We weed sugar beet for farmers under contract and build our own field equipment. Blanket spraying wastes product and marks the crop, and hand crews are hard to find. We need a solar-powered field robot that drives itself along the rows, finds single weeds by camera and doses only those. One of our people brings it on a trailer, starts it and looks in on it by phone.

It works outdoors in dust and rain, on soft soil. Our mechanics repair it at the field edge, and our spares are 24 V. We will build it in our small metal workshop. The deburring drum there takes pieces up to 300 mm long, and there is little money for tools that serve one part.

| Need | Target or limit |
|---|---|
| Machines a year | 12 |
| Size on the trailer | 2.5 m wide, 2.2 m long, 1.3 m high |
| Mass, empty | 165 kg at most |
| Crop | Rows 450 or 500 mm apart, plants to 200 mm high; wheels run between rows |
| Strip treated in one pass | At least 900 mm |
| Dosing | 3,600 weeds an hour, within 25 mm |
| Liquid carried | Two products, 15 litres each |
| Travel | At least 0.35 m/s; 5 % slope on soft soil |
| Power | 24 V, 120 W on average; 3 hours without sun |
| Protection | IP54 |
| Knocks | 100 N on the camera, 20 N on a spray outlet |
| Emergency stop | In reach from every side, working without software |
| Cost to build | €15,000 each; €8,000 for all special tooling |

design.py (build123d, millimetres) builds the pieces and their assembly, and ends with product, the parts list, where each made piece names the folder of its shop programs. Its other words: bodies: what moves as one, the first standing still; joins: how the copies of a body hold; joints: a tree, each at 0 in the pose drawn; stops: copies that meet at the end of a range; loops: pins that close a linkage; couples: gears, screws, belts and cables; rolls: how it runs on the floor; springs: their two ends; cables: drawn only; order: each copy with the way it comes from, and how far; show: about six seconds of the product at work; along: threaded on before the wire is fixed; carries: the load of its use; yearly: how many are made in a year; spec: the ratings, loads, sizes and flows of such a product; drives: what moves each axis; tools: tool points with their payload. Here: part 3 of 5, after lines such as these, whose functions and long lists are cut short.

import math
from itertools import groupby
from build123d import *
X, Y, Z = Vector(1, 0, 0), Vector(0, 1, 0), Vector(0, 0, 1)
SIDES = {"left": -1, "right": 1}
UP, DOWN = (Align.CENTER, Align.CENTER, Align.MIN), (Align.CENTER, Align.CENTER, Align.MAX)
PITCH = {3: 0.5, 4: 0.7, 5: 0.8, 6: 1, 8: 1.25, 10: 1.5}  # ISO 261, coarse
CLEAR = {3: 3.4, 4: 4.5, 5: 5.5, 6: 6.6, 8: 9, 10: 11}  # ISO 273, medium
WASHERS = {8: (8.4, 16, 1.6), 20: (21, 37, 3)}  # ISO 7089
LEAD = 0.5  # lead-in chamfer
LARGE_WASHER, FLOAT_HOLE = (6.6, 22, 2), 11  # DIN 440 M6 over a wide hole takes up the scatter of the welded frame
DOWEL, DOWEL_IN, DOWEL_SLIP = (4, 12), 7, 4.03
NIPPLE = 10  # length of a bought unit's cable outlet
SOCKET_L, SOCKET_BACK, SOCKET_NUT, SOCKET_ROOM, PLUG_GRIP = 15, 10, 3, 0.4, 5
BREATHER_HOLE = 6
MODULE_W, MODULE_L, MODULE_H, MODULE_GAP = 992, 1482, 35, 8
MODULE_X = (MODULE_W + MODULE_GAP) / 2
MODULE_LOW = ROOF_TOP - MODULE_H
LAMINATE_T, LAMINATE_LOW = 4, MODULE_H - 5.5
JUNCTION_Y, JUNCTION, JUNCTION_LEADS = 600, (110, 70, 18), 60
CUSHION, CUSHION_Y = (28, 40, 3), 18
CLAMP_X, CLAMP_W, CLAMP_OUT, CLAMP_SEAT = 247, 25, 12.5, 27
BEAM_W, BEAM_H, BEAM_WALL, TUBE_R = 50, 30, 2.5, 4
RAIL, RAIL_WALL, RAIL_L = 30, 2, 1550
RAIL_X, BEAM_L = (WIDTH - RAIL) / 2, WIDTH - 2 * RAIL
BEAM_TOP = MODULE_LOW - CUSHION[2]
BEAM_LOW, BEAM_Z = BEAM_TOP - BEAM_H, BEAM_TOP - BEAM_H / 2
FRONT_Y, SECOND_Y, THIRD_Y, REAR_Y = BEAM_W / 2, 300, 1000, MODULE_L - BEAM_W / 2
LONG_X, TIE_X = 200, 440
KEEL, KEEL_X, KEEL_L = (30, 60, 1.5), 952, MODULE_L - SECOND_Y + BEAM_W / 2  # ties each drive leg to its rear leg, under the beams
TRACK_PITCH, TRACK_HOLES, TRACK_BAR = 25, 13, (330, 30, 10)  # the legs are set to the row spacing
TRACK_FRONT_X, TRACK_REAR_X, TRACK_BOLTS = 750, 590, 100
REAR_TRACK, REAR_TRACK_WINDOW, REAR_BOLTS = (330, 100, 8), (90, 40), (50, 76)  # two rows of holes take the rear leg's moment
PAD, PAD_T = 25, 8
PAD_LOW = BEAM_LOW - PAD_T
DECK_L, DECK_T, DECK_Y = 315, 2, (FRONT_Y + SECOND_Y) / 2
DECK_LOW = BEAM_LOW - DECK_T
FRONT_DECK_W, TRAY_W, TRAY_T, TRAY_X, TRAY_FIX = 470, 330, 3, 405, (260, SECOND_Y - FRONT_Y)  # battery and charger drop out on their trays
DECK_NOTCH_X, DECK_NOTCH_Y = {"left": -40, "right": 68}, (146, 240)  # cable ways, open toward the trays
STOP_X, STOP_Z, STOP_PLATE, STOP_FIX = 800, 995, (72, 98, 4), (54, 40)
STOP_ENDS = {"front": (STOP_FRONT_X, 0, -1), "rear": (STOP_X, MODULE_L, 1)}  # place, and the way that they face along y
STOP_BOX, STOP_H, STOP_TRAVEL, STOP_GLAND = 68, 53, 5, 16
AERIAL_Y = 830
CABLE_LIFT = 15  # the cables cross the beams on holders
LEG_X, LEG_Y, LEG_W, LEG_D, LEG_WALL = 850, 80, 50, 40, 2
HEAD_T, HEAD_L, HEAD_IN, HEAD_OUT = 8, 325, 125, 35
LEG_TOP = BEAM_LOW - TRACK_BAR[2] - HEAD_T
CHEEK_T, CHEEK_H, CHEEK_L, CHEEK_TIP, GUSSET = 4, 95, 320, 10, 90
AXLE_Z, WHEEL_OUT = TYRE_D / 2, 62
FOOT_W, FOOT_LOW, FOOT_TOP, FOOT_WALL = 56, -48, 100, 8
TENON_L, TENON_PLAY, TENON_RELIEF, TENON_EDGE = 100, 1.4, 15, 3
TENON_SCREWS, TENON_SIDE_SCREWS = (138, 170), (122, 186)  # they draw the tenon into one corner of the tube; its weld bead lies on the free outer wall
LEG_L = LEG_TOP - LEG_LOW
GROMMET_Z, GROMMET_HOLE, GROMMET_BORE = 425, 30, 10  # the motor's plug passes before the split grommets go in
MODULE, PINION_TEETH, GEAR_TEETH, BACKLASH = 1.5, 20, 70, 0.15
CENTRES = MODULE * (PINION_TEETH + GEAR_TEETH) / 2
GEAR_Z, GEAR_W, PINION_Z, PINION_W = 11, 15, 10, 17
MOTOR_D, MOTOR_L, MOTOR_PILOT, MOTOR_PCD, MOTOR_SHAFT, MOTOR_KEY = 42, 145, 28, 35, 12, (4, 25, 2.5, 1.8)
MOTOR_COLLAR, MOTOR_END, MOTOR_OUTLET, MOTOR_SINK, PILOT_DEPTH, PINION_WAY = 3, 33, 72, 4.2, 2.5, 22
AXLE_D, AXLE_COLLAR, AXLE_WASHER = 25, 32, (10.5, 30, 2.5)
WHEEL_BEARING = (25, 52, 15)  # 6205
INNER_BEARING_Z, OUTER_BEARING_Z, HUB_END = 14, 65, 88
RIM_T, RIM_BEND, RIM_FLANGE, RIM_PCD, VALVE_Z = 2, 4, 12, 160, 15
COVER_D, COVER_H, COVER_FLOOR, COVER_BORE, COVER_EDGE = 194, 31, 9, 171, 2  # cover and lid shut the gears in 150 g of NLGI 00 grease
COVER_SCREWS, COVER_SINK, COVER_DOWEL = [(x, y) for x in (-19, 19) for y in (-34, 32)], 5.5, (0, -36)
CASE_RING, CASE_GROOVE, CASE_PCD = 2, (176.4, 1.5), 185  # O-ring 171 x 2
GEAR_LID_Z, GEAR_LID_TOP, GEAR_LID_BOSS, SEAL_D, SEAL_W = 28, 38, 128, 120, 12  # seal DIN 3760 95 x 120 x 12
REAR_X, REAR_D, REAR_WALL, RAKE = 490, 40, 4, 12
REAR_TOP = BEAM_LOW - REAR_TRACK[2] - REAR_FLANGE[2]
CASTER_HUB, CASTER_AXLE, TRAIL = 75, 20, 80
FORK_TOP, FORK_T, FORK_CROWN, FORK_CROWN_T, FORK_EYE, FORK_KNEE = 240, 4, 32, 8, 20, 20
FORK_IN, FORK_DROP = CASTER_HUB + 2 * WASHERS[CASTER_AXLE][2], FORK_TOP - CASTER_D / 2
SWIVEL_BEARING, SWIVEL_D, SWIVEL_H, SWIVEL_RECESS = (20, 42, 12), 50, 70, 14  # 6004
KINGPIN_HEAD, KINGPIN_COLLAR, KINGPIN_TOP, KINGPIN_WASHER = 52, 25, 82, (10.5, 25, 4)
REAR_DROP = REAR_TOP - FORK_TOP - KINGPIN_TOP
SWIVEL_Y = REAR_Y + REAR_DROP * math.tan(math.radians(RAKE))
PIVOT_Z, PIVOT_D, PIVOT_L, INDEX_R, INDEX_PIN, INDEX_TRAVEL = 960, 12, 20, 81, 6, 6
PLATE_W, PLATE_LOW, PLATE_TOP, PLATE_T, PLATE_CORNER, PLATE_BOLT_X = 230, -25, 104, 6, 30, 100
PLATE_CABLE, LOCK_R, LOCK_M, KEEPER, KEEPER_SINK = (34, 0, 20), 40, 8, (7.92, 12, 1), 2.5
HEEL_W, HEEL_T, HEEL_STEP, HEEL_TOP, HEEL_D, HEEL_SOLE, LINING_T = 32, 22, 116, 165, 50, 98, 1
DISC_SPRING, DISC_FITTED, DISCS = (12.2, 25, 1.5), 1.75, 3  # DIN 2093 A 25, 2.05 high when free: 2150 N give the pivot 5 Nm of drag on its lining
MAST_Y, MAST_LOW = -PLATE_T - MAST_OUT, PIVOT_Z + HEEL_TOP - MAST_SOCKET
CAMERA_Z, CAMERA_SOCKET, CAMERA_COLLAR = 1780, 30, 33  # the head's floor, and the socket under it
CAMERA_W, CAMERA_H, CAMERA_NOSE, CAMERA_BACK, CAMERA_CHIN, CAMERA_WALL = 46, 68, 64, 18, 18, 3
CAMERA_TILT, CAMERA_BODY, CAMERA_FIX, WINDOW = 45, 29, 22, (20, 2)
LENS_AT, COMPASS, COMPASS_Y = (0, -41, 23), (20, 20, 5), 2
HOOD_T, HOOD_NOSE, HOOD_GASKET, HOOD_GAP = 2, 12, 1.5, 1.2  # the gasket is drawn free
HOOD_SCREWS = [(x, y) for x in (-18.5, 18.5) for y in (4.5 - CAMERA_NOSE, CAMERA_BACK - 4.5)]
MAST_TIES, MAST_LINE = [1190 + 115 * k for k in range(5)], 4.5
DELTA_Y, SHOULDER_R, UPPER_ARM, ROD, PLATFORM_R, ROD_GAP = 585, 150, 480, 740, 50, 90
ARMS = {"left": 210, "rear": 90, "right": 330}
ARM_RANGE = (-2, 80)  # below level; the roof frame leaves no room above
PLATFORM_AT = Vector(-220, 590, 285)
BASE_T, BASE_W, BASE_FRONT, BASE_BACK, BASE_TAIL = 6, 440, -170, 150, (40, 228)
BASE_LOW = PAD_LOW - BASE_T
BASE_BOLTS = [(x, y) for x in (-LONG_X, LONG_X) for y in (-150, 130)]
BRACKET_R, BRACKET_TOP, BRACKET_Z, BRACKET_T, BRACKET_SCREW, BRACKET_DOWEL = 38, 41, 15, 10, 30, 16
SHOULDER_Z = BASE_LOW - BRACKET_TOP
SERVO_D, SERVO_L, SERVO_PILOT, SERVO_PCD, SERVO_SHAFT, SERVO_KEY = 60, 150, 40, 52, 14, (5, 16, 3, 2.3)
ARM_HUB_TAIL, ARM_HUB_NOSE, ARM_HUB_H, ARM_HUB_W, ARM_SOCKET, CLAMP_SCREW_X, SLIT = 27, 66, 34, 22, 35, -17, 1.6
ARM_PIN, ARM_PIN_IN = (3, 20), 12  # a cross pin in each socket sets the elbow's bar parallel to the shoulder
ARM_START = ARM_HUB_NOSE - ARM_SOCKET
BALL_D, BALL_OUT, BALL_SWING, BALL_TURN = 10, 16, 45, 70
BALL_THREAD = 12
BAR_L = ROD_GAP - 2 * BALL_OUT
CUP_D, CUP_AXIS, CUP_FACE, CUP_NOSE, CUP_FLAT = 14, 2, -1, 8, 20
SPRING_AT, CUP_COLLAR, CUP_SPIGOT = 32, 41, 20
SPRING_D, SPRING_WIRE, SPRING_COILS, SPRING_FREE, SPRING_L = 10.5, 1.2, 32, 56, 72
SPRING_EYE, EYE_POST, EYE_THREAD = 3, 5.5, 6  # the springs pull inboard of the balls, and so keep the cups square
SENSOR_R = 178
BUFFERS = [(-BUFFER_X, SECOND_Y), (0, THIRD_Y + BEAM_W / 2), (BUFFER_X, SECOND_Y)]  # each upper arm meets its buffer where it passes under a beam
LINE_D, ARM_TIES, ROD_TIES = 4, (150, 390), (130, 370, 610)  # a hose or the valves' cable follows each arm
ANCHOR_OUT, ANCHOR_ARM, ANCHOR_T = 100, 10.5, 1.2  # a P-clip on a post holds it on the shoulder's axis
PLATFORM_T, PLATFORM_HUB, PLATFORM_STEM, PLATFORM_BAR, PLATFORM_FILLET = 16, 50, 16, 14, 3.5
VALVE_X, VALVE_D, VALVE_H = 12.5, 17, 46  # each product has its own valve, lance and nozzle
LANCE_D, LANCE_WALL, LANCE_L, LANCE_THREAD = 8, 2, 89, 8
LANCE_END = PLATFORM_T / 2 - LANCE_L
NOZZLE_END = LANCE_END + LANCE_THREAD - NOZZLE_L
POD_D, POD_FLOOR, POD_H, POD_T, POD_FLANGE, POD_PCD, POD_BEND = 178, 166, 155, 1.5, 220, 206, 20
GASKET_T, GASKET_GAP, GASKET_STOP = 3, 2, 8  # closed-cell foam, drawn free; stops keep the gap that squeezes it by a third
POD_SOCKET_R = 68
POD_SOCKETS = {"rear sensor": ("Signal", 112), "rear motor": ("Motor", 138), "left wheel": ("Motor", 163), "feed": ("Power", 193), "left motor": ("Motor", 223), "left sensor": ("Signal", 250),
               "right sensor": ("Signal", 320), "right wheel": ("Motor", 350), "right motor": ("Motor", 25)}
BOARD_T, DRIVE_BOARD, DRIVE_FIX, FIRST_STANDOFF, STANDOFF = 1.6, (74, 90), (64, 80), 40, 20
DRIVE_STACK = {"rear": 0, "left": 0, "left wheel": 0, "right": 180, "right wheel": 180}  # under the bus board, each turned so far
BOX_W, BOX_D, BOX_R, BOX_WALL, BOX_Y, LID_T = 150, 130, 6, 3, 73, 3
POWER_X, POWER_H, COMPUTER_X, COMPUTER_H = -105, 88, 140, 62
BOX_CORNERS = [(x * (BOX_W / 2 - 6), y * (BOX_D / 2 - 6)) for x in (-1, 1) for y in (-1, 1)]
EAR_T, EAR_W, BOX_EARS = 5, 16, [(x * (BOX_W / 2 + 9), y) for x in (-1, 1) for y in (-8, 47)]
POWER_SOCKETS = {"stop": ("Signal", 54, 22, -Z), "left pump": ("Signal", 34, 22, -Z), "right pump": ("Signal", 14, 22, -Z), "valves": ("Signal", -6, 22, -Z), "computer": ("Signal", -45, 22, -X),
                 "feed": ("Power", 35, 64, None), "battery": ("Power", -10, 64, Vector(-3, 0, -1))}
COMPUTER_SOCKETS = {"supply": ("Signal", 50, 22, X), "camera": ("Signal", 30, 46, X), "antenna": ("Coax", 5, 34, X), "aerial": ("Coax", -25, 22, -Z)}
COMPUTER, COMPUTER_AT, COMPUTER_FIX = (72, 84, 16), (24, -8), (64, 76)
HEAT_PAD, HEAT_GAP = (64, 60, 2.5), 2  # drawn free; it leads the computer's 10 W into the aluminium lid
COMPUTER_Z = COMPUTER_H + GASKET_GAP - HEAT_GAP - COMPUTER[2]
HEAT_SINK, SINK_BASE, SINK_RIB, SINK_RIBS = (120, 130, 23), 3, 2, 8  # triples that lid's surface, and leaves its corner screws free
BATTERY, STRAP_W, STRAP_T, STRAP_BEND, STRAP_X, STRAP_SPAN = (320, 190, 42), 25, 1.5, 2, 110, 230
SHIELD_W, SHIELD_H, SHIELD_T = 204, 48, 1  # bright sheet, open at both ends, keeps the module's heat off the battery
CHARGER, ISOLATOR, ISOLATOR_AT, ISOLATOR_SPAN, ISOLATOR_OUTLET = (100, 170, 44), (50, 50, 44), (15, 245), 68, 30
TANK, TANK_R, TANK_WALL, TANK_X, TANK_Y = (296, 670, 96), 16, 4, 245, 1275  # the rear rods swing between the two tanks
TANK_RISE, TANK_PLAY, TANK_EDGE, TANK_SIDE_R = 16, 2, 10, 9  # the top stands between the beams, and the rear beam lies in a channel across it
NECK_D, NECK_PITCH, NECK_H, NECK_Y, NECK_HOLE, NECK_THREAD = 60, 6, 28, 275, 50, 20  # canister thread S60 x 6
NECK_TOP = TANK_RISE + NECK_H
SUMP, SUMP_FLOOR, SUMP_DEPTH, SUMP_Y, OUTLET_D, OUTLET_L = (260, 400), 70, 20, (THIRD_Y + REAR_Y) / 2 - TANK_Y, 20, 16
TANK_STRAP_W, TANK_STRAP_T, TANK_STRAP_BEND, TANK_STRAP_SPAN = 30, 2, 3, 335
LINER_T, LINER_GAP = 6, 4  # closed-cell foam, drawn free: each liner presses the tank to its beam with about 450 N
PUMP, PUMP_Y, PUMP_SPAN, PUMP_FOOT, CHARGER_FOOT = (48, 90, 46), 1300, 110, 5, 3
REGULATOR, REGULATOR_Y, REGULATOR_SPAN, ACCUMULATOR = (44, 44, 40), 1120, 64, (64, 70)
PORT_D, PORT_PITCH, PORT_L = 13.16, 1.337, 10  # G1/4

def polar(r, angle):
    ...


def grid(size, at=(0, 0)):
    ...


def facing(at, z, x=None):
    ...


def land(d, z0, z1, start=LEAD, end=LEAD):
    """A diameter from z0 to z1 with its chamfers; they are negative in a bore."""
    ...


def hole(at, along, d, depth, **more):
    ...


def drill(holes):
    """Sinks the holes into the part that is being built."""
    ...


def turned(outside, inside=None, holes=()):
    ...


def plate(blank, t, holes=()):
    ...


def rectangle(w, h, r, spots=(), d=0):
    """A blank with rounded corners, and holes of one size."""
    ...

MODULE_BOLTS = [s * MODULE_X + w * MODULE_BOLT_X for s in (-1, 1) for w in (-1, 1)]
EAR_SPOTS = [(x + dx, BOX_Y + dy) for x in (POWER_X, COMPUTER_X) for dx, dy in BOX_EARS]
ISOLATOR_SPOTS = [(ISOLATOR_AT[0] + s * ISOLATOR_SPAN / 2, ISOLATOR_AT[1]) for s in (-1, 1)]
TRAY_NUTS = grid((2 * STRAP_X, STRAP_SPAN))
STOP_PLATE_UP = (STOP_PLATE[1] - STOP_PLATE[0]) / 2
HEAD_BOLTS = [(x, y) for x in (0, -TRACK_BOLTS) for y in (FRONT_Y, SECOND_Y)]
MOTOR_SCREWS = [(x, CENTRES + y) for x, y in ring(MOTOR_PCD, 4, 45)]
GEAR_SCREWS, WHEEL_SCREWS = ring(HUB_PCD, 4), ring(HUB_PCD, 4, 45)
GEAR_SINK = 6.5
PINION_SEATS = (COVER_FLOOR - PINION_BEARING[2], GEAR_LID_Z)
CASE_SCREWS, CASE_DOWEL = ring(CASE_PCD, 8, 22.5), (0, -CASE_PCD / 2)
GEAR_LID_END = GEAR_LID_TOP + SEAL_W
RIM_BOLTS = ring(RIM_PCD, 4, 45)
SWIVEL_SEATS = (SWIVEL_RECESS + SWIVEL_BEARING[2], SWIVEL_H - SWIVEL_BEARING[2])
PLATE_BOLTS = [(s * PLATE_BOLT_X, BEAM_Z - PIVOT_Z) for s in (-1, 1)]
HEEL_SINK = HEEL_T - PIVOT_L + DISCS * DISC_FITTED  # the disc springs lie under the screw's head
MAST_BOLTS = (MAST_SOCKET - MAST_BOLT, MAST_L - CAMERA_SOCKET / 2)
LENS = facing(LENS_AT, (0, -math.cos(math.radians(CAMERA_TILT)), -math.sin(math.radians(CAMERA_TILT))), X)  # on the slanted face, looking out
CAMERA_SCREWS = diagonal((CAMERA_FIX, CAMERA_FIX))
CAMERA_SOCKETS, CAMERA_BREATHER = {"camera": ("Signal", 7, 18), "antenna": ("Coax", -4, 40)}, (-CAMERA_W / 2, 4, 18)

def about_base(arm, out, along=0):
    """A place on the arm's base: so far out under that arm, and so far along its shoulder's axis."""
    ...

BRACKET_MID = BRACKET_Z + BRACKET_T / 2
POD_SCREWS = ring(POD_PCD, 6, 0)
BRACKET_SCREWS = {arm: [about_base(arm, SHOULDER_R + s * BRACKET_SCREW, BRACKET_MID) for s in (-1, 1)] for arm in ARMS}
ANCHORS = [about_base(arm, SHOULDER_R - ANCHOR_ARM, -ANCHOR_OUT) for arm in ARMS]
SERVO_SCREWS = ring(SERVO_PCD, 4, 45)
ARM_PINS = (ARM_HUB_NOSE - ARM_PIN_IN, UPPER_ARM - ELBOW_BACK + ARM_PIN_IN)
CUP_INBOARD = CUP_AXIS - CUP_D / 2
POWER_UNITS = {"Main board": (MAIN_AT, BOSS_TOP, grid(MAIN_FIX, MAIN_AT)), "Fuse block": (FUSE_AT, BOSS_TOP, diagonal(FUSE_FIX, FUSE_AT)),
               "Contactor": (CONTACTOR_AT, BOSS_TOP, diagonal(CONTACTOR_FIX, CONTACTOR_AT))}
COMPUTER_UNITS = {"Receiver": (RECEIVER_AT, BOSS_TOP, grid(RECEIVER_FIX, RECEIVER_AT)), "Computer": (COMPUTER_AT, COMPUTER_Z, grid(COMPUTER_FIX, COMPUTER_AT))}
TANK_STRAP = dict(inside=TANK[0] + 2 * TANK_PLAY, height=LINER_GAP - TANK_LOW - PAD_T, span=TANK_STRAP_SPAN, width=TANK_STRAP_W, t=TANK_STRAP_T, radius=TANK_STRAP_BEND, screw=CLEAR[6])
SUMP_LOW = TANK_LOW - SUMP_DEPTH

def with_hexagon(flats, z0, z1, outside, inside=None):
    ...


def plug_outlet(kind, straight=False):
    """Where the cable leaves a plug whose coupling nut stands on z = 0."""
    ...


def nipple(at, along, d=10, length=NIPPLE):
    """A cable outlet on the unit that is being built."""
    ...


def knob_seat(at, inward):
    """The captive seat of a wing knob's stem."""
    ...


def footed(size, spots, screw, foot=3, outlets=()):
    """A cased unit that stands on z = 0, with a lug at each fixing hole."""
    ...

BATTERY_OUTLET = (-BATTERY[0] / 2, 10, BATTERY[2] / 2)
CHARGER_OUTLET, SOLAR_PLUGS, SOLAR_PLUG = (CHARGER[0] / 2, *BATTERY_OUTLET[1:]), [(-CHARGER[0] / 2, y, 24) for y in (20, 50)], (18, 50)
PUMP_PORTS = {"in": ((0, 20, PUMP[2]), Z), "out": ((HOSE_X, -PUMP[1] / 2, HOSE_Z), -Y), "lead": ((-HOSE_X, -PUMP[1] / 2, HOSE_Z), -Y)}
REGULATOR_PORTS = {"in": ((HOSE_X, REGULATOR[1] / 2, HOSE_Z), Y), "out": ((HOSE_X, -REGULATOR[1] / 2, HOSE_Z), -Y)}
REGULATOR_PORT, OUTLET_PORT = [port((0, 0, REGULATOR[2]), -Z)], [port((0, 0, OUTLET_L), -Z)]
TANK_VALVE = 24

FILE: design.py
def make_pump():
    return footed(PUMP, [(0, s * PUMP_SPAN / 2) for s in (-1, 1)], CLEAR[6], PUMP_FOOT, PUMP_PORTS.values())


def make_regulator():
    with BuildPart() as regulator:
        add(footed(REGULATOR, [(0, s * REGULATOR_SPAN / 2) for s in (-1, 1)], CLEAR[6], PUMP_FOOT, REGULATOR_PORTS.values()))
        drill(REGULATOR_PORT)  # on the inlet's side of the valve
    return regulator.part


def make_accumulator():
    d, height = ACCUMULATOR
    with BuildPart() as vessel:
        with Locations((0, 0, 6)):
            Cylinder(d / 2, height - 6, align=UP)
        fillet(vessel.edges().filter_by(GeomType.CIRCLE), 0.35 * d)
        add(with_hexagon(19, 0, 7, land(PORT_D, -PORT_L, 7, LEAD, 0)))
    return vessel.part


def make_tank_cap():
    """The neck's rim seals against its liner, on z = 0."""
    with BuildPart() as cap:
        add(turned(land(NECK_D + 10, -NECK_THREAD, 5, LEAD, 2) + land(16, 5, 9, 0, 1), holes=[hole((0, 0, -NECK_THREAD), Z, NECK_D, NECK_THREAD, flat=True)]))
        with PolarLocations(NECK_D / 2 + 6, 12):
            Cylinder(2.5, 3 * NECK_THREAD, mode=Mode.SUBTRACT)  # grip
    return cap.part


def make_tank_neck():
    """Its flange is spun onto the tank's top, on z = 0."""
    return turned(land(NECK_HOLE - 0.2, -TANK_WALL, 0, LEAD, 0) + land(NECK_D + 14, 0, 4, 0, 1) + land(NECK_D, 4, NECK_H, 0, 1), land(NECK_HOLE - 5, -TANK_WALL, NECK_H, 0, -LEAD))


def make_tank_outlet():
    """Its flange is spun onto the sump's floor, on z = 0."""
    return turned(land(OUTLET_D - 0.2, -TANK_WALL, 0, LEAD, 0) + land(44, 0, 4, 0, 1) + land(TANK_VALVE, 4, OUTLET_L, 0, LEAD), land(8, -TANK_WALL, OUTLET_L, 0, 0), OUTLET_PORT)


def make_tank_valve():
    """The pump's hose goes on at +x, and the drain points along +z."""
    with BuildPart() as valve:
        extrude(rectangle(TANK_VALVE + 4, TANK_VALVE + 4, 3), amount=TANK_VALVE)
        add(turned(land(PORT_D, -PORT_L, 0, LEAD, 0)))
        nipple((TANK_VALVE / 2, 0, TANK_VALVE / 2), X)
        nipple((0, 0, TANK_VALVE), Z)
        drill(knob_seat((0, TANK_VALVE / 2 + 2, TANK_VALVE / 2), -Y))
    return valve.part


def make_breather(wall):
    """Its barb springs out behind the wall."""
    return turned([(BREATHER_HOLE - 1, -wall - 2), (BREATHER_HOLE + 1.5, -wall)] + land(BREATHER_HOLE, -wall, 0, 0, 0) + land(14, 0, 4, 0, 1.5))


def make_heat_pad():
    return plate(rectangle(*HEAT_PAD[:2], 0), HEAT_PAD[2])


def make_heat_sink():
    """Its base is stuck to the lid, on z = 0."""
    w, length, height = HEAT_SINK
    with BuildPart() as sink:
        Box(w, length, SINK_BASE, align=UP)
        with GridLocations((w - SINK_RIB) / (SINK_RIBS - 1), 0, SINK_RIBS, 1):
            Box(SINK_RIB, length, height, align=UP)
    return sink.part


# ---------------------------------------------------------------- Putting it together

PLACES, BODIES, JOINS, ORDER, JOINTS, LOOPS, COUPLES, SPRINGS, DRIVES, STOPS = {}, {"frame": []}, [], [], [], [], [], [], [], []


def numbers(v):
    return [round(n, 6) for n in v]


def join(kind, first, *others):
    JOINS.extend([first, other, kind] for other in others)


def joint(name, kind, on, moves, at, axis, **more):
    JOINTS.append({"name": name, "type": kind, "on": on, "moves": moves, "at": numbers(at), "axis": numbers(axis), **more})


def spots(points, z, out=Z):
    return [facing((x, y, z), out) for x, y in points]


class Kit:
    """A subassembly. Its pieces are placed in its own frame, in the order in which they go together."""

    def __init__(self, name, frame=Location(), body="frame"):
        self.name, self.frame, self.body, self.steps = name, frame, body, []

    def point(self, *at):
        return (self.frame * Pos(*at)).position

    def way(self, along):
        return self.point(*along) - self.frame.position

    def copy(self, piece, place=Location(), body=None):
        PLACES.setdefault(piece, []).append(self.frame * place)
        name = f"{piece}-{len(PLACES[piece])}"
        BODIES.setdefault(body or self.body, []).append(name)
        return name

    def step(self, copies, way=None, travel=0, path=(), **more):
        moves = {"path": [numbers(self.way(move)) for move in path]} if path else {"from": numbers(self.way(way)), "travel": travel} if travel else {}
        self.steps.append({"put": copies, **moves, **more})
        return copies

    def put(self, piece, place=Location(), way=None, travel=0, body=None, **more):
        return self.step([self.copy(piece, place, body)], way, travel, **more)[0]

    def put_all(self, piece, places, way, travel, body=None, **more):
        return self.step([self.copy(piece, place, body) for place in places], way, travel, **more)

    def drive_in(self, piece, places, travel=25, body=None):
        """Screws, nuts, washers and plugs, each along its own axis."""
        return self.put_all(piece, places, Plane(places[0]).z_dir, travel, body)

    def bearing(self, number, z, way, inner, outer, y=0):
        return self.step([self.copy(f"Bearing {number} {ring} ring", Pos(0, y, z), body) for ring, body in (("inner", inner), ("outer", outer))], way, 40)

    def socket(self, kind, at, out, wall, travel=SOCKET_L + 1):
        """From inside through the wall whose outer face lies there, and its nut from outside."""
        self.put(f"{kind} socket", facing(Vector(at) - out * wall, out), -out, travel)
        self.drive_in(f"{kind} nut", [facing(at, out)], SOCKET_L)

    def plug(self, kind, at, out, wall, way):
        """On that socket. Gives the point where its cable leaves, and the cable's direction."""
        place, straight = facing(Vector(at) + out * (SOCKET_L - PLUG_GRIP - wall), out, way), way is None
        self.put(f"{kind} plug" if straight else f"{kind} elbow", place, out, PLUG_GRIP + 1)
        return (self.frame * place * Pos(plug_outlet(kind, straight))).position, self.way(out if straight else way).normalized()

    def fit(self, kit, way=None, travel=0, **more):
        ORDER.append({"group": kit.name, "steps": kit.steps})
        self.step(["@" + kit.name], way, travel, **more)


robot, LEADS = Kit("robot"), {}  # LEADS: where each plug's cable begins, and its direction


def bolt_up(screw, points, z, travel=25):
    """Screws from below, on large washers."""
    robot.drive_in("Large washer", spots(points, z, -Z), travel)
    robot.drive_in(screw, spots(points, z - LARGE_WASHER[2], -Z), travel)


def build_roof_frame():
    """MIG fillet welds, made in a jig; pads and track bars are screwed to its templates meanwhile."""
    roof = Kit("roof frame")
    lengthwise = lambda x, y: Pos(x, y, BEAM_Z) * Rot(0, 0, 90)
    rails = [roof.put("Side rail", lengthwise(-RAIL_X, RAIL_L / 2))]
    beams = [roof.put(piece, Pos(0, y, BEAM_Z), X, 40) for piece, y in (("Front beam", FRONT_Y), ("Middle beam", SECOND_Y), ("Middle beam", THIRD_Y), ("Rear beam", REAR_Y))]
    rails.append(roof.put("Side rail", lengthwise(RAIL_X, RAIL_L / 2), X, 40))
    front, second, third, rear = beams
    keels = []
    join("weld", front, *roof.put_all("Long sleeve", [facing((s * PLATE_BOLT_X, 0, BEAM_Z), Y) for s in (-1, 1)], -Y, BEAM_W + 5))
    for y, beam in ((SECOND_Y, second), (THIRD_Y, third)):
        join("weld", beam, *roof.drive_in("Short sleeve", spots([(x, y) for x in MODULE_BOLTS], BEAM_LOW), BEAM_H + 5))

    def under(piece, x, y, t, *onto):
        join("weld", roof.put(piece, Pos(x, y, BEAM_LOW - t), -Z, 30), *onto)

    for s, rail in zip(SIDES.values(), rails):
        join("weld", rail, *beams)
        long_beam = roof.put("Long beam", lengthwise(s * LONG_X, (SECOND_Y + THIRD_Y) / 2), -Z, 50)
        tie = roof.put("Rear tie", lengthwise(s * TIE_X, (THIRD_Y + REAR_Y) / 2), -Z, 50)
        join("weld", long_beam, second, third)
        join("weld", tie, third, rear)
        keels.append(roof.put("Keel", Pos(s * KEEL_X, MODULE_L - KEEL_L / 2, BEAM_LOW - KEEL[1] / 2) * Rot(0, 0, 90), -Z, 30))
        join("weld", keels[-1], second, third, rear)
        under("Rear track", s * TRACK_REAR_X, REAR_Y, REAR_TRACK[2], rear)
        for y, beam in ((FRONT_Y, front), (SECOND_Y, second)):
            under("Track bar", s * TRACK_FRONT_X, y, TRACK_BAR[2], beam)
            for w in (-1, 1):
                under("Screw pad", s * TRAY_X + w * TRAY_FIX[0] / 2, y, PAD_T, beam)
        for x, y in BASE_BOLTS[:2]:
            under("Screw pad", s * LONG_X, DELTA_Y + y, PAD_T, long_beam)
        for w in (-1, 1):
            for y, span in ((PUMP_Y, PUMP_SPAN), (REGULATOR_Y, REGULATOR_SPAN)):
                under("Screw pad", s * TIE_X, y + w * span / 2, PAD_T, tie)
            for y, beam in ((THIRD_Y, third), (REAR_Y, rear)):
                under("Screw pad", s * TANK_X + w * TANK_STRAP_SPAN / 2, y, PAD_T, beam)
        for y, out, beam in ((0, -1, front), (MODULE_L, 1, rear)):
            join("weld", roof.put("Screw pad", Pos(s * CLAMP_X, y + out * CLAMP_OUT, BEAM_TOP - PAD_T), out * Y, 30), beam)
        for (x, y, out), beam in zip(STOP_ENDS.values(), (front, rear)):
            join("weld", roof.put("Stop plate", facing((s * x, y, STOP_Z + STOP_PLATE_UP), out * Y, -out * X), out * Y, 30), beam)
    deck = Kit("front deck with its nuts")
    sheet = deck.put("Front deck", Pos(0, DECK_Y, DECK_LOW))
    join("press", sheet, *deck.drive_in("Clinch nut M5", spots(EAR_SPOTS + ISOLATOR_SPOTS, BEAM_LOW), 10))
    roof.fit(deck, -Z, 30)
    join("weld", sheet, front, second)
    under("Screw pad", -RAIL_X, AERIAL_Y, PAD_T, rails[0])
    for (x, y), beam in zip(BUFFERS, (second, third, second)):
        under("Screw pad", x, y, PAD_T, beam)
    robot.fit(roof)
    for s, rail, keel in zip(SIDES.values(), rails, keels):
        for y, out in ((0, -Y), (RAIL_L, Y)):
            join("press", robot.put("Rail plug", facing((s * RAIL_X, y, BEAM_Z), out, X), out, 25), rail)
        for y, out in ((MODULE_L - KEEL_L, -Y), (MODULE_L, Y)):
            join("press", robot.put("Keel plug", facing((s * KEEL_X, y, BEAM_LOW - KEEL[1] / 2), out, X), out, 25), keel)


def wheel_frame(s):
    return facing((s * (LEG_X + LEG_W / 2), LEG_Y, AXLE_Z), s * X, s * Y)

def build_wheel_drive(side, s):
    wheel, pinion_body = f"{side} wheel", f"{side} pinion"
    hub = Kit(f"{side} hub", wheel_frame(s), wheel)
    body = hub.put("Wheel hub")
    seats = [hub.bearing(6205, INNER_BEARING_Z, -Z, "frame", wheel)]
    hub.put("Hub spacer", Pos(0, 0, INNER_BEARING_Z + WHEEL_BEARING[2]), Z, 70, "frame")
    seats.append(hub.bearing(6205, OUTER_BEARING_Z, Z, "frame", wheel))
    join("press", body, *[outer for inner, outer in seats])
    gear = hub.put("Wheel gear", Pos(0, 0, GEAR_Z), -Z, 30)
    hub.drive_in("Cap screw M6x20", spots(GEAR_SCREWS, GEAR_Z + GEAR_SINK, -Z), 35)

    rim = Kit(f"{side} rim and tyre", wheel_frame(s) * Pos(0, 0, WHEEL_OUT), wheel)
    halves = [rim.put("Outer rim")]
    tyre, _ = rim.step([rim.copy("Tyre"), rim.copy("Inner tube")], -Z, 100)
    halves.append(rim.put("Inner rim", Rot(180, 0, 0), -Z, 70))
    rim.drive_in("Cap screw M8x16", spots(RIM_BOLTS, RIM_T), 60)
    rim.drive_in("Lock nut M8", spots(RIM_BOLTS, -RIM_T, -Z), 60)
    join("press", tyre, *halves)  # the air presses its beads against the flanges

    unit = Kit(f"{side} motor with its key", wheel_frame(s) * Pos(0, CENTRES, -FOOT_WALL))
    release, release_body = facing((0, 0, -MOTOR_L), -Z, Y), f"{side} brake release"
    case, shaft, lever = unit.step([unit.copy("Wheel motor"), unit.copy("Wheel motor shaft", body=pinion_body), unit.copy("Brake release", release, release_body)])
    join("press", shaft, unit.put("Pinion key", facing((MOTOR_SHAFT / 2 - MOTOR_KEY[2], 0, (MOTOR_COLLAR + MOTOR_END) / 2), X, Z), X, 15, pinion_body))

    cover, lid = Kit(f"{side} gear cover", wheel_frame(s)), Kit(f"{side} gear lid", wheel_frame(s))
    join("press", cover.put("Gear cover"), cover.bearing(6804, PINION_SEATS[0], Z, pinion_body, "frame", CENTRES)[1], *cover.drive_in("Dowel 4x12", spots([CASE_DOWEL], COVER_H - DOWEL_IN), 15))
    join("press", lid.put("Gear lid"), lid.bearing(6804, PINION_SEATS[1], -Z, pinion_body, "frame", CENTRES)[1], lid.put("Lip seal", facing((0, 0, GEAR_LID_END), -Z), Z, 20))

    drive = Kit(f"{side} wheel drive", wheel_frame(s))
    join("press", drive.put("Foot"), *drive.drive_in("Dowel 4x12", spots([COVER_DOWEL], -DOWEL_IN), 15))
    drive.fit(unit, -Z, 90)
    drive.drive_in("Cap screw M4x10", spots(MOTOR_SCREWS, -MOTOR_SINK))
    drive.put("Axle", Location(), Z, 60)
    drive.drive_in("Axle washer", spots([(0, 0)], -LEG_W, -Z))
    drive.drive_in("Cap screw M10x20", spots([(0, 0)], -LEG_W - AXLE_WASHER[2], -Z), 30)
    drive.fit(cover, Z, 100)  # on liquid gasket, as is the motor's flange
    drive.drive_in("Cap screw M5x16", spots(COVER_SCREWS, COVER_FLOOR - COVER_SINK), 60)
    pinion = drive.put("Pinion", Pos(0, CENTRES, 0), Z, 60, pinion_body)
    drive.fit(hub, Z, 100)
    drive.put("Case ring", Pos(0, 0, COVER_H - CASE_GROOVE[1] / 2), Z, 70)
    drive.fit(lid, Z, 70)
    drive.drive_in("Button screw M4x16", spots(CASE_SCREWS, GEAR_LID_TOP))
    end = OUTER_BEARING_Z + WHEEL_BEARING[2]
    drive.drive_in("Axle washer", spots([(0, 0)], end))
    drive.drive_in("Cap screw M10x20", spots([(0, 0)], end + AXLE_WASHER[2]), 35)
    join("press", drive.put("Hub cap", Pos(0, 0, HUB_END) * Rot(180, 0, 0), Z, 25, wheel), body)
    drive.fit(rim, Z, 120)
    drive.drive_in("Cap screw M8x20", spots(WHEEL_SCREWS, WHEEL_OUT + RIM_T), 70, wheel)

    joint(wheel, "hinge", "frame", wheel, drive.point(0, 0, WHEEL_OUT), X)
    joint(pinion_body, "hinge", "frame", pinion_body, drive.point(0, CENTRES, 0), X)
    COUPLES.append({"follows": pinion_body, "drive": wheel, "ratio": -GEAR_TEETH / PINION_TEETH, "between": [pinion, gear]})
    joint(release_body, "hinge", "frame", release_body, unit.point(0, 0, -MOTOR_L), X, range=[0, 90], holds_by=[case, lever])
    DRIVES.append({"joint": wheel, "by": [case, shaft], "rated": 30, "peak": 60, "speed": 115, "brake": True})
    return drive


def build_drive_leg(side, s):
    weldment = Kit(f"{side} leg weldment", Pos(s * LEG_X, 0, LEG_TOP))
    head = weldment.put("Leg head", facing((0, 0, (1 - s) * HEAD_T / 2), s * Z, s * X))
    tube = weldment.put("Leg tube", facing((0, LEG_Y, -LEG_L / 2), s * Y, Z), -Z, 30)
    cheeks = [weldment.put("Leg cheek", facing((w * (LEG_W + CHEEK_T) / 2 - CHEEK_T / 2, 0, 0), X, Y), w * X, 30) for w in (-s, s)]
    gusset = weldment.put("Leg gusset", facing((-s * (LEG_W / 2 + CHEEK_T), LEG_Y - LEG_D / 2 + (1 - s) * CHEEK_T / 2, 0), s * Y, -s * X), -Z, 110)
    join("weld", head, tube, gusset, *cheeks)
    join("weld", tube, *cheeks)
    join("weld", gusset, cheeks[0])

    leg = Kit(f"{side} drive leg", wheel_frame(s))
    leg.fit(weldment)
    leg.drive_in("Leg grommet", spots([(0, GROMMET_Z - AXLE_Z)], -LEG_W, -Z), 15)
    leg.drive_in("Head grommet", [facing((0, LEG_TOP + HEAD_T - AXLE_Z, -LEG_W / 2), Y)], 15)
    leg.fit(build_wheel_drive(side, s), -Y, TENON_L + 20)
    leg.drive_in("Button screw M8x16", spots([(0, y) for y in TENON_SCREWS], -LEG_W, -Z))
    leg.drive_in("Button screw M8x16", [facing((LEG_D / 2, y, -LEG_W / 2), X) for y in TENON_SIDE_SCREWS])
    robot.fit(leg, -Z, 60)
    robot.drive_in("Cap screw M8x16", spots([(s * (LEG_X + x), y) for x, y in HEAD_BOLTS], LEG_TOP, -Z))


def build_rear_leg(side, s):
    caster, wheel_body, frame = f"{side} caster", f"{side} caster wheel", Pos(s * REAR_X, SWIVEL_Y, FORK_TOP)
    weldment = Kit(f"{side} rear weldment")
    flange = weldment.put("Rear flange", Pos(s * REAR_X, REAR_Y, REAR_TOP))
    tube = weldment.put("Rear leg", Pos(s * REAR_X, (REAR_Y + SWIVEL_Y) / 2, REAR_TOP - REAR_DROP / 2) * Rot(RAKE, 0, 0) * Rot(0, 0, 90), -Z, 30)
    join("weld", tube, flange, weldment.put("Kingpin", frame, -Z, 30))

    fork = Kit(f"{side} fork weldment", frame, caster)
    crown = fork.put("Fork crown", Pos(0, 0, -FORK_CROWN_T))
    cheeks = [fork.put("Fork cheek", facing((w * (FORK_IN + FORK_T) / 2 - FORK_T / 2, 0, 0), X, Y), w * X, 30) for w in (-1, 1)]
    housing = fork.put("Swivel housing", Location(), Z, 30)
    join("weld", crown, housing, *cheeks)
    swivel = Kit(f"{side} swivel", frame, caster)
    swivel.fit(fork)
    seats = [swivel.bearing(6004, SWIVEL_RECESS, -Z, "frame", caster)]
    swivel.put("Swivel spacer", Pos(0, 0, SWIVEL_SEATS[0]), Z, 50, "frame")
    seats.append(swivel.bearing(6004, SWIVEL_SEATS[1], Z, "frame", caster))
    join("press", housing, *[outer for inner, outer in seats])

    wheel = Kit(f"{side} caster wheel on its axle", frame * facing((0, TRAIL, -FORK_DROP), s * X, Z), caster)
    wheel.step([wheel.copy(piece, body=wheel_body) for piece in ("Caster rim", "Caster tyre", "Caster tube")] + [wheel.copy("Caster bearings")])
    wheel.put("Caster axle", Pos(0, 0, -FORK_IN / 2), Z, 100)
    for w in (-1, 1):
        wheel.drive_in("Washer M20", spots([(0, 0)], w * CASTER_HUB / 2, w * Z))

    leg = Kit(f"{side} rear leg", frame)
    leg.fit(weldment)
    leg.fit(swivel, -Z, SWIVEL_H)
    leg.drive_in("Kingpin washer", spots([(0, 0)], SWIVEL_RECESS, -Z), 30)
    leg.drive_in("Cap screw M10x20", spots([(0, 0)], SWIVEL_RECESS - KINGPIN_WASHER[2], -Z), 45)
    leg.fit(wheel, -Z, 160)
    for w in (-1, 1):
        leg.drive_in("Button screw M8x16", [facing((w * (FORK_IN / 2 + FORK_T), TRAIL, -FORK_DROP), w * X)], body=caster)
    robot.fit(leg, -Z, 60)
    for w in (-1, 1):
        bolts = [(s * REAR_X + w * REAR_BOLTS[0] / 2, REAR_Y + v * REAR_BOLTS[1] / 2) for v in (-1, 1)]
        robot.put_all("Cap screw M8x20", spots(bolts, REAR_TOP, -Z), None, 0, path=[Z * -25, X * w * 15, Z * -60])
    joint(caster, "hinge", "frame", caster, leg.point(0, 0, SWIVEL_H / 2), Z)
    joint(wheel_body, "hinge", caster, wheel_body, wheel.point(0, 0, 0), X)


def shoulder_frame(arm):
    out = Vector(*polar(1, ARMS[arm]))
    return facing(Vector(0, DELTA_Y, SHOULDER_Z) + out * SHOULDER_R, Z.cross(out), out)


def shoulder_angle(arm, platform):
    """How far the upper arm points below level when the platform's middle is there."""
    x, y, z = (shoulder_frame(arm).inverse() * Pos(Vector(platform) + Vector(*polar(PLATFORM_R, ARMS[arm])))).position
    reach = math.hypot(x, y)
    return math.degrees(math.atan2(y, x) - math.acos((UPPER_ARM**2 + reach**2 + z**2 - ROD**2) / (2 * UPPER_ARM * reach)))


POSE = {arm: shoulder_angle(arm, PLATFORM_AT) for arm in ARMS}
base = Kit("arm base with drives", Pos(0, DELTA_Y, BASE_LOW))
arms = {arm: Kit(f"{arm} upper arm", shoulder_frame(arm) * Rot(0, 0, POSE[arm]), f"{arm} arm") for arm in ARMS}
platform = Kit("spray platform", Pos(PLATFORM_AT) * Rot(0, 0, ARMS["rear"]), "platform")
BOARD_PLACES = {name: Pos(0, 0, -FIRST_STANDOFF - BOARD_T - k * (STANDOFF + BOARD_T)) * Rot(0, 0, turn) for k, (name, turn) in enumerate({"bus": 0, **DRIVE_STACK}.items())}


def build_arm_base():
    plate = base.put("Arm base")
    for arm in ARMS:
        shoulder = Kit(f"{arm} shoulder drive", shoulder_frame(arm))
        bracket = shoulder.put("Shoulder bracket", Pos(0, 0, BRACKET_Z))
        join("press", bracket, *shoulder.drive_in("Dowel 4x12", [facing((s * BRACKET_DOWEL, DOWEL_IN - BRACKET_TOP, BRACKET_MID), -Y) for s in (-1, 1)], 15))
        flange = Pos(0, 0, BRACKET_Z + BRACKET_T) * Rot(180, 0, 0)
        servo = shoulder.step([shoulder.copy("Shoulder servo", flange), arms[arm].copy("Shoulder shaft", flange)], Z, 50)
        shoulder.drive_in("Button screw M5x16", spots(SERVO_SCREWS, BRACKET_Z, -Z))
        key = arms[arm].copy("Arm key", facing((SERVO_SHAFT / 2 - SERVO_KEY[2], 0, 0), X, Z))
        shoulder.step([key], Vector(*polar(1, POSE[arm])), 15)
        join("press", key, servo[1])
        base.fit(shoulder, -Z, 30)
        base.drive_in("Cap screw M5x16", spots(BRACKET_SCREWS[arm], BASE_T))
        joint(f"{arm} shoulder", "hinge", "frame", f"{arm} arm", shoulder.point(0, 0, 0), shoulder.way(Z), range=[round(end - POSE[arm], 1) for end in ARM_RANGE])
        DRIVES.append({"joint": f"{arm} shoulder", "by": servo, "rated": 5.7, "peak": 10, "speed": 300, "brake": True})
    sensors = [about_base(arm, SENSOR_R) for arm in ARMS]
    base.drive_in("Home sensor", spots(sensors, 0), 35)
    base.drive_in("Thin nut M8x1", spots(sensors, BASE_T))
    for kind, angle in POD_SOCKETS.values():
        base.socket(kind, (*polar(POD_SOCKET_R, angle), BASE_T), Z, BASE_T)
    for k, place in enumerate(BOARD_PLACES.values()):
        length = STANDOFF if k else FIRST_STANDOFF
        base.drive_in(f"Standoff M3x{length}", spots(grid(DRIVE_FIX), place.position.Z + BOARD_T + length, -Z), 15)
        base.put("Drive board" if k else "Bus board", place, -Z, 30)
    base.drive_in("Cap screw M3x6", spots(grid(DRIVE_FIX), place.position.Z, -Z))
    base.drive_in(f"Standoff M3x{FIRST_STANDOFF}", spots(ANCHORS, 0, -Z), 15)
    base.put_all("Line clip", [facing((x, y, -FIRST_STANDOFF), -Z, polar(1, a)) for (x, y), a in zip(ANCHORS, ARMS.values())], -Z, 15)
    base.drive_in("Cap screw M3x6", spots(ANCHORS, -FIRST_STANDOFF - 2 * ANCHOR_T, -Z))
    base.put("Pod gasket", Pos(0, 0, -GASKET_T), -Z, 150)
    base.drive_in("Gasket stop", spots(POD_SCREWS, 0, -Z), 10)
    floor = -GASKET_GAP - POD_H
    base.put("Pod", Pos(0, 0, floor), -Z, 160)
    base.drive_in("Button screw M4x10", spots(POD_SCREWS, -GASKET_GAP - POD_T, -Z))
    base.drive_in("Breather", spots([(0, 0)], floor, -Z))
    for name, (kind, angle) in POD_SOCKETS.items():
        LEADS["pod", name] = base.plug(kind, (*polar(POD_SOCKET_R, angle), BASE_T), Z, BASE_T, Vector(*polar(1, angle)))
    robot.fit(base, -Z, 80)
    bolt_up("Cap screw M6x14", [(x, DELTA_Y + y) for x, y in BASE_BOLTS], BASE_LOW)
    robot.put_all("Buffer", spots(BUFFERS, PAD_LOW), -Z, 15)


def rod_frame(arm, w):
    """From the elbow's ball toward the platform's; x points away from the other rod of the pair."""
    along = arms[arm].way(Z) * w
    top = arms[arm].point(UPPER_ARM, 0, w * ROD_GAP / 2)
    down = (PLATFORM_AT + Vector(*polar(PLATFORM_R, ARMS[arm])) + along * ROD_GAP / 2 - top).normalized()
    return facing(top, down, along - down * along.dot(down))


rods = {(arm, w): Kit(f"{arm} rod {k}", rod_frame(arm, w), f"{arm} rod {k}") for arm in ARMS for k, w in ((1, -1), (2, 1))}


def build_delta_arm():
    for arm, kit in arms.items():
        hub = kit.put("Arm hub")
        tube = kit.put("Upper arm", facing((ARM_START, 0, 0), X), X, 45)
        head = kit.put("Elbow head", facing((UPPER_ARM, 0, 0), X, Z), X, 35)
        join("glue", tube, hub, head)
        for x, socket in zip(ARM_PINS, (hub, head)):
            join("glue", socket, *kit.drive_in("Dowel 3x20", spots([(x, 0)], -ARM_PIN[1] / 2)))  # it goes in while the epoxy is wet
        join("glue", head, kit.put("Elbow bar", Pos(UPPER_ARM, 0, 0), Z, 50))
        for w in (-1, 1):
            kit.drive_in("Ball stud", spots([(UPPER_ARM, 0)], w * BAR_L / 2, w * Z))
        kit.drive_in("Cap screw M5x30", [facing((CLAMP_SCREW_X, ARM_HUB_H / 2, 0), Y)], 40)
        join("tie", tube, *kit.put_all("Arm tie", [facing((x, 0, 0), X, -Z) for x in ARM_TIES], None, 0, in_place="tied"))
        robot.fit(kit, kit.way(-Z), 30)

    platform.put("Platform")
    for arm in ARMS:
        for w in (-1, 1):
            platform.drive_in("Ball stud", [Rot(0, 0, ARMS[arm] - ARMS["rear"]) * facing((PLATFORM_R, w * BAR_L / 2, 0), w * Y)], BALL_THREAD + 2)
    lines = [(s * VALVE_X, 0) for s in (-1, 1)]
    platform.put_all("Lance", spots(lines, LANCE_END), -Z, 20)
    platform.drive_in("Dosing valve", [Pos(x, y, PLATFORM_T / 2) * Rot(0, 0, 180) for x, y in lines])
    platform.put_all("Nozzle", spots(lines, LANCE_END + LANCE_THREAD), -Z, 15)
    platform.put_all("Spray tip", spots(lines, NOZZLE_END), -Z, 15)

    for k, ((arm, w), rod) in enumerate(rods.items()):
        tube = rod.put("Rod", Pos(CUP_AXIS, 0, CUP_COLLAR))
        cups = [rod.put("Rod cup", Location(), -Z, 30), rod.put("Rod cup", facing((0, 0, ROD), -Z, X), Z, 30)]
        join("glue", tube, *cups)  # they cure with both flats on a plate, over two balls that set the length
        rod.drive_in("Spring eye", [facing((CUP_INBOARD, 0, z), -X, Z) for z in (SPRING_AT, ROD - SPRING_AT)], 10)
        if w < 0:
            join("tie", tube, *rod.put_all("Rod tie", [Pos(CUP_AXIS, 0, z) for z in ROD_TIES], None, 0, in_place="tied"))
        robot.fit(rod, rod.way(X), 15)
        stud_axis, swing = arms[arm].way(Z), {"tilt": [-BALL_SWING, BALL_SWING], "lean": [-BALL_SWING, BALL_SWING], "turn": [-BALL_TURN, BALL_TURN]}
        joint(f"{rod.name} elbow", "ball", arms[arm].body, rod.body, rod.point(0, 0, 0), stud_axis, range=swing)
        if k:
            LOOPS.append({"type": "ball", "between": [rod.body, "platform"], "at": numbers(rod.point(0, 0, ROD)), "axis": numbers(stud_axis)})
        else:
            robot.fit(platform, rod.way(-X), 15)
            joint("wrist", "ball", rod.body, "platform", rod.point(0, 0, ROD), stud_axis, range=swing)
    for arm in ARMS:
        pair = [rods[arm, w] for w in (-1, 1)]
        for z in (SPRING_AT, ROD - SPRING_AT):
            a, b = [rod.point(CUP_INBOARD - SPRING_EYE, 0, z) for rod in pair]
            along = (b - a).normalized()
            start = (a + b - along * SPRING_L) / 2
            spring = robot.put("Cross spring", facing(start, along), pair[0].way(Y), 20, pair[0].body)
            SPRINGS.append({"copy": spring, "from": [pair[0].body, numbers(start)], "to": [pair[1].body, numbers(start + along * SPRING_L)]})


power = Kit("power box", Pos(POWER_X, BOX_Y, DECK_LOW) * Rot(0, 180, 0))
computer = Kit("computer box", Pos(COMPUTER_X, BOX_Y, DECK_LOW) * Rot(0, 180, 0))


def build_box(kit, piece, height, units, sockets):
    box = kit.put(piece)
    join("press", box, *kit.drive_in("Insert M4", spots(BOX_CORNERS, height + GASKET_GAP), 15))  # pressed in hot
    for kind, x, z, way in sockets.values():
        kit.socket(kind, (x, BOX_D / 2, z), Y, BOX_WALL)
    for name, (at, top, screws) in units.items():
        unit = kit.put(name, Pos(*at, top), Z, height)
        kit.drive_in("Tapping screw 2.9x9.5", spots(screws, top + BOARD_T), height)
    if "Computer" in units:
        join("glue", unit, kit.put("Heat pad", Pos(*COMPUTER_AT, COMPUTER_Z + COMPUTER[2]), Z, 20))  # it is tacky on that side
    kit.put("Box gasket", Pos(0, 0, height), Z, 20)
    lid = kit.put("Box lid", Pos(0, 0, height + GASKET_GAP), Z, 20)
    kit.drive_in("Button screw M4x10", spots(BOX_CORNERS, height + GASKET_GAP + LID_T))
    if "Computer" in units:
        join("glue", lid, kit.put("Heat sink", Pos(0, 0, height + GASKET_GAP + LID_T), Z, 20))
    for name, (kind, x, z, way) in sockets.items():
        LEADS[kit.name, name] = kit.plug(kind, (x, BOX_D / 2, z), Y, BOX_WALL, way)
    robot.fit(kit, -Z, 120)
    robot.drive_in("Cap screw M5x10", [kit.frame * place for place in spots(BOX_EARS, EAR_T)])


trays = {side: Kit(f"{side} tray", Pos(s * TRAY_X, DECK_Y, PAD_LOW)) for side, s in SIDES.items()}
battery, charger = trays["right"], Kit("charger", trays["left"].frame * Pos(STRAP_X, 0, 0))
isolator = Kit("isolator", Pos(*ISOLATOR_AT, DECK_LOW) * Rot(0, 180, 0))
pumps = {side: Kit(f"{side} pump", Pos(s * TIE_X, PUMP_Y, PAD_LOW) * Rot(0, 180, 0)) for side, s in SIDES.items()}
regulators = {side: Kit(f"{side} regulator", Pos(s * TIE_X, REGULATOR_Y, PAD_LOW) * Rot(0, 180, 0)) for side, s in SIDES.items()}
taps = {side: Kit(f"{side} tank valve", facing((s * TANK_X, TANK_Y + SUMP_Y, BEAM_LOW + SUMP_LOW - OUTLET_L), -Z, s * X)) for side, s in SIDES.items()}


def build_supply():
    for tray in trays.values():
        join("press", tray.put("Side deck", Pos(0, 0, -TRAY_T)), *tray.drive_in("Clinch nut M5", spots(TRAY_NUTS, -TRAY_T, -Z), 10))
    battery.put("Battery", Location(), Z, 20)
    battery.put_all("Battery strap", [Pos(s * STRAP_X, 0, 0) * Rot(0, 0, 90) for s in (-1, 1)], Z, 70)
    battery.put("Heat shield", Pos(0, 0, STRAP_T) * Rot(0, 0, 90), Z, 70)
    battery.drive_in("Button screw M5x8", spots(TRAY_NUTS, STRAP_T + SHIELD_T))
    trays["left"].put("Charger", Pos(STRAP_X, 0, 0), Z, 20)
    trays["left"].drive_in("Button screw M5x8", spots(TRAY_NUTS[2:], CHARGER_FOOT))
    for (side, s), at in zip(SIDES.items(), (charger.point(*CHARGER_OUTLET), battery.point(*BATTERY_OUTLET))):
        robot.fit(trays[side], -Z, 65)
        bolt_up("Button screw M6x12", grid(TRAY_FIX, (s * TRAY_X, DECK_Y)), PAD_LOW - TRAY_T)
        LEADS["tray", side] = robot.plug("Power", at, -s * X, SOCKET_L - NIPPLE, -Z)
    switch = robot.step([isolator.copy("Isolator"), isolator.copy("Isolator knob", Pos(0, 0, ISOLATOR[2]), "isolator knob")], -Z, 40)
    robot.drive_in("Cap screw M5x10", spots(ISOLATOR_SPOTS, DECK_LOW - EAR_T, -Z))
    joint("isolator", "hinge", "frame", "isolator knob", isolator.point(0, 0, ISOLATOR[2]), Z, range=[0, 90], holds_by=switch)
    robot.drive_in("Aerial", spots([(-RAIL_X, AERIAL_Y)], PAD_LOW, -Z))
    for side, s in SIDES.items():
        for end, (x, y, out) in STOP_ENDS.items():
            station = facing((s * x, y + out * STOP_PLATE[2], STOP_Z), out * Y, -out * X)
            button = robot.step([robot.copy("Stop station", station), robot.copy("Stop button", station, f"{side} {end} stop button")], out * Y, 30)
            robot.drive_in("Cap screw M4x10", [station * place for place in spots(grid(STOP_FIX), -STOP_PLATE[2], -Z)])
            joint(f"{side} {end} stop", "slide", "frame", f"{side} {end} stop button", (station * Pos(0, 0, STOP_H)).position, -out * Y, range=[0, STOP_TRAVEL], holds_by=button)


def build_tank(side, s):
    tank, tap, cap_body, handle_body = Kit(f"{side} tank", Pos(s * TANK_X, TANK_Y, BEAM_LOW)), taps[side], f"{side} tank cap", f"{side} tank valve"
    shell = tank.put("Tank")
    neck = tank.drive_in("Tank neck", spots([(0, NECK_Y)], TANK_RISE))
    join("weld", shell, *neck, *tank.drive_in("Tank outlet", spots([(0, SUMP_Y)], SUMP_LOW, -Z)))  # spin welded
    cap = tank.drive_in("Tank cap", spots([(0, NECK_Y)], NECK_TOP), body=cap_body)
    joint(cap_body, "screw", "frame", cap_body, tank.point(0, NECK_Y, NECK_TOP), Z, pitch=NECK_PITCH, range=[0, 4 * 360], comes_out=True, holds_by=cap + neck)
    robot.fit(tank, -Z, 70)
    for y in (THIRD_Y, REAR_Y):
        strap = Kit(f"{side} tank strap at {y:g}", Pos(s * TANK_X, y, PAD_LOW) * Rot(0, 180, 0))
        join("glue", strap.put("Tank strap"), strap.put("Tank liner", Pos(0, 0, TANK_STRAP["height"] - LINER_T), -Z, 20))
        robot.fit(strap, -Z, 110)
    robot.drive_in("Button screw M6x8", spots([(s * TANK_X + w * TANK_STRAP_SPAN / 2, y) for w in (-1, 1) for y in (THIRD_Y, REAR_Y)], PAD_LOW - TANK_STRAP_T, -Z))
    stem = tap.frame * facing((0, TANK_VALVE / 2 + 2, TANK_VALVE / 2), Y, X)
    valve = robot.step([tap.copy("Tank valve"), robot.copy("Tank valve handle", stem, handle_body)], -Z, 25)
    joint(handle_body, "hinge", "frame", handle_body, stem.position, Y, range=[0, 180], holds_by=valve)  # pump, shut, drain
    for kit, piece, span in ((pumps[side], "Pump", PUMP_SPAN), (regulators[side], "Regulator", REGULATOR_SPAN)):
        robot.put(piece, kit.frame, -Z, 40)
        robot.drive_in("Cap screw M6x12", [kit.frame * place for place in spots([(0, w * span / 2) for w in (-1, 1)], PUMP_FOOT)])
    robot.drive_in("Accumulator", [regulators[side].frame * Pos(0, 0, REGULATOR[2])])


mast = Kit("mast", facing((0, -PLATE_T, PIVOT_Z), -Y, X), "mast")
camera = Kit("camera head", Pos(0, MAST_Y, CAMERA_Z), "mast")


def build_mast():
    housing = camera.put("Camera housing")
    camera.drive_in("Head breather", [facing(CAMERA_BREATHER, -X)])
    join("glue", housing, camera.put("Compass", Pos(0, COMPASS_Y, CAMERA_WALL), Z, 80), *camera.drive_in("Window", [LENS * Pos(0, 0, 1 - WINDOW[1])]))
    camera.put("Camera", LENS * Pos(0, 0, -CAMERA_WALL), path=[Plane(LENS).z_dir * -3, Z * 70])
    camera.drive_in("Button screw M3x6", [LENS * place for place in spots(CAMERA_SCREWS, 0)])
    for kind, y, z in CAMERA_SOCKETS.values():
        camera.socket(kind, (CAMERA_W / 2, y, z), X, CAMERA_WALL, CAMERA_W / 2)
    camera.put("Hood gasket", Pos(0, 0, CAMERA_H), Z, 10)
    hood = Kit("hood with antenna", camera.frame * Pos(0, 0, CAMERA_H + HOOD_GAP), "mast")
    hood.put("Camera hood")
    hood.drive_in("Antenna", [Pos(0, 0, HOOD_T)])
    hood.drive_in("Thin nut M8x1", spots([(0, 0)], 0, -Z))
    camera.fit(hood, Z, 30)
    camera.drive_in("Tapping screw 2.9x9.5", spots(HOOD_SCREWS, CAMERA_H + HOOD_GAP + HOOD_T))
    for name, (kind, y, z) in CAMERA_SOCKETS.items():
        LEADS["head", name] = camera.plug(kind, (CAMERA_W / 2, y, z), X, CAMERA_WALL, -Z)

    foot = mast.put("Mast foot")
    plunger = mast.step([mast.copy(piece, Pos(0, INDEX_R, HEEL_T), body) for piece, body in (("Index plunger", "mast"), ("Index pin", "index pin"))], Z, 40)
    upright = mast.frame.inverse() * Pos(0, MAST_Y, 0)
    tube = mast.put("Mast tube", upright * Pos(0, 0, MAST_LOW), Y, 50)
    mast.fit(camera, Y, 50)
    join("glue", tube, foot, housing)  # epoxy takes the play out of both sockets
    for z, w in zip(MAST_BOLTS, (HEEL_W, CAMERA_COLLAR)):
        mast.drive_in("Cap screw M5x40", [upright * facing((w / 2, 0, MAST_LOW + z), X)], 55)
        mast.drive_in("Lock nut M5", [upright * facing((-w / 2, 0, MAST_LOW + z), -X)])
    join("tie", tube, *mast.put_all("Mast tie", [upright * Pos(0, 0, z) for z in MAST_TIES], None, 0, in_place="tied"))

    hinge = Kit("mast on its plate", mast.frame)
    plate = hinge.put("Mast plate", Pos(0, 0, -PLATE_T))
    hinge.drive_in("Plate grommet", spots([PLATE_CABLE[:2]], 0), 15)
    hinge.put("Mast lining", Location(), Z, 10, "mast")
    hinge.fit(mast, Z, 30)
    for k in range(DISCS):
        hinge.put("Disc spring", facing((0, 0, HEEL_T - HEEL_SINK + (k + k % 2) * DISC_FITTED), Z * (-1) ** k), Z, 15, "mast")
    hinge.drive_in("Pivot screw", [Location()], 50)
    hinge.drive_in("Nut M10", spots([(0, 0)], -PLATE_T, -Z))
    bolt = hinge.drive_in("Clamp bolt", [facing((0, LOCK_R, -PLATE_T), -Z, X)], 50, "mast")
    join("press", *bolt, *hinge.drive_in("Keeper", spots([(0, LOCK_R)], HEEL_T - KEEPER_SINK + 0.5), 25, "mast"))
    washer = hinge.drive_in("Washer M8", spots([(0, LOCK_R)], HEEL_T), 25, "mast")
    knob = hinge.step([hinge.copy(piece, Pos(0, LOCK_R, HEEL_T + WASHERS[LOCK_M][2]), "mast knob") for piece in ("Star knob", "Star knob bush")], Z, 25)
    robot.fit(hinge, -Y, 40)
    robot.drive_in("Countersunk screw M6x65", [mast.frame * place for place in spots(PLATE_BOLTS, 0)], 80)
    robot.drive_in("Lock nut M6", [mast.frame * place for place in spots(PLATE_BOLTS, -PLATE_T - BEAM_W, -Z)])
    joint("mast fold", "hinge", "frame", "mast", mast.point(0, 0, HEEL_T / 2), -Y, range=[0, 90], after={"mast clamp": 360, "index pin": INDEX_TRAVEL}, holds_by=[plunger[1], plate])
    joint("index pin", "slide", "mast", "index pin", mast.point(0, INDEX_R, HEEL_T), -Y, range=[0, INDEX_TRAVEL], holds_by=plunger)
    joint("mast clamp", "screw", "mast", "mast knob", mast.point(0, LOCK_R, HEEL_T), -Y, pitch=PITCH[LOCK_M], range=[0, 9 * 360], comes_out=True, holds_by=[knob[1], *washer])
    STOPS.extend({"joint": "mast fold", "at": end, "between": [*bolt, plate]} for end in (0, 90))


def build_modules():
    bolts = [(x, y) for x in MODULE_BOLTS for y in (SECOND_Y, THIRD_Y)]
    robot.drive_in("Module pad", spots(bolts, BEAM_TOP))
    for beam, y in (("Front beam-1", CUSHION_Y), ("Rear beam-1", MODULE_L - CUSHION_Y)):
        join("glue", beam, *robot.drive_in("Module pad", [Pos(s * CLAMP_X, y, BEAM_TOP) * Rot(0, 0, 90) for s in (-1, 1)]))
    for s in SIDES.values():
        place = Pos(s * MODULE_X, MODULE_L / 2, MODULE_LOW)
        laminate = [robot.copy(piece, place) for piece in ("Module frame", "Module seal", "Module glass", "Module cells")]
        box = robot.copy("Junction box", Pos(s * MODULE_X, JUNCTION_Y, MODULE_LOW + LAMINATE_LOW))
        robot.step([*laminate, box], Z, 60)
        join("glue", laminate[-1], box)
    bolt_up("Cap screw M6x45", bolts, BEAM_LOW, 250)
    clamps = [facing((s * CLAMP_X, y + out * CLAMP_OUT, BEAM_TOP), Z, -out * Y) for s in (-1, 1) for y, out in ((0, -1), (MODULE_L, 1))]
    robot.drive_in("End clamp", clamps, 50)
    robot.drive_in("Cap screw M6x35", [clamp * Pos(0, 0, CLAMP_SEAT) for clamp in clamps], 55)


build_roof_frame()
for side, s in SIDES.items():
    build_drive_leg(side, s)
    build_rear_leg(side, s)
build_arm_base()
build_delta_arm()

build_box(power, "Power box", POWER_H, POWER_UNITS, POWER_SOCKETS)
build_box(computer, "Computer box", COMPUTER_H, COMPUTER_UNITS, COMPUTER_SOCKETS)
build_supply()
for side, s in SIDES.items():
    build_tank(side, s)
build_mast()


# ---------------------------------------------------------------- Cables and hoses

OVER, AMONG = BEAM_TOP + CABLE_LIFT, BEAM_Z  # heights of the ways over the beams and between them
NOTCH_Y, BAY_Y = DECK_NOTCH_Y[1] - 12, SECOND_Y + 60  # the way through the deck's notches, and the bay behind the second beam
UNDER, BESIDE = BEAM_LOW - CABLE_LIFT, CABLE_LIFT + BEAM_W / 2  # on holders under a beam, and beside one
CABLES = []


def lay(d, *corners, finish="black rubber", slack=None):
    """A line through its corners, each a point on the frame or (body, point). They are rounded to four diameters; the slack one as widely as it can be."""
    bodies = [c[0] if isinstance(c, tuple) and isinstance(c[0], str) else "frame" for c in corners]
    points = [Vector(c[1] if isinstance(c, tuple) and isinstance(c[0], str) else c) for c in corners]
    runs = [b - a for a, b in zip(points, points[1:])]
    turns = [0] + [math.tan(math.radians(a.get_angle(b)) / 2) for a, b in zip(runs, runs[1:])] + [0]
    through = [(bodies[0], points[0], runs[0])]
    for k in range(1, len(runs)):
        radius = min([(200 if k == slack else 4) * d] + [runs[j].length / max(turns[j] + turns[j + 1], 1e-6) for j in (k - 1, k)])
        through += [(bodies[k], points[k] + run.normalized() * w * radius * turns[k], run) for w, run in ((-1, runs[k - 1]), (1, runs[k]))]
    through.append((bodies[-1], points[-1], runs[-1]))
    apart = [stop for stop, after in zip(through, through[1:]) if (after[1] - stop[1]).length > 1] + through[-1:]
    CABLES.append({"d": d, "finish": finish, "through": [[body, numbers(at), numbers(along.normalized())] for body, at, along in apart]})


def on(kit, *at):
    return kit.body, kit.point(*at)
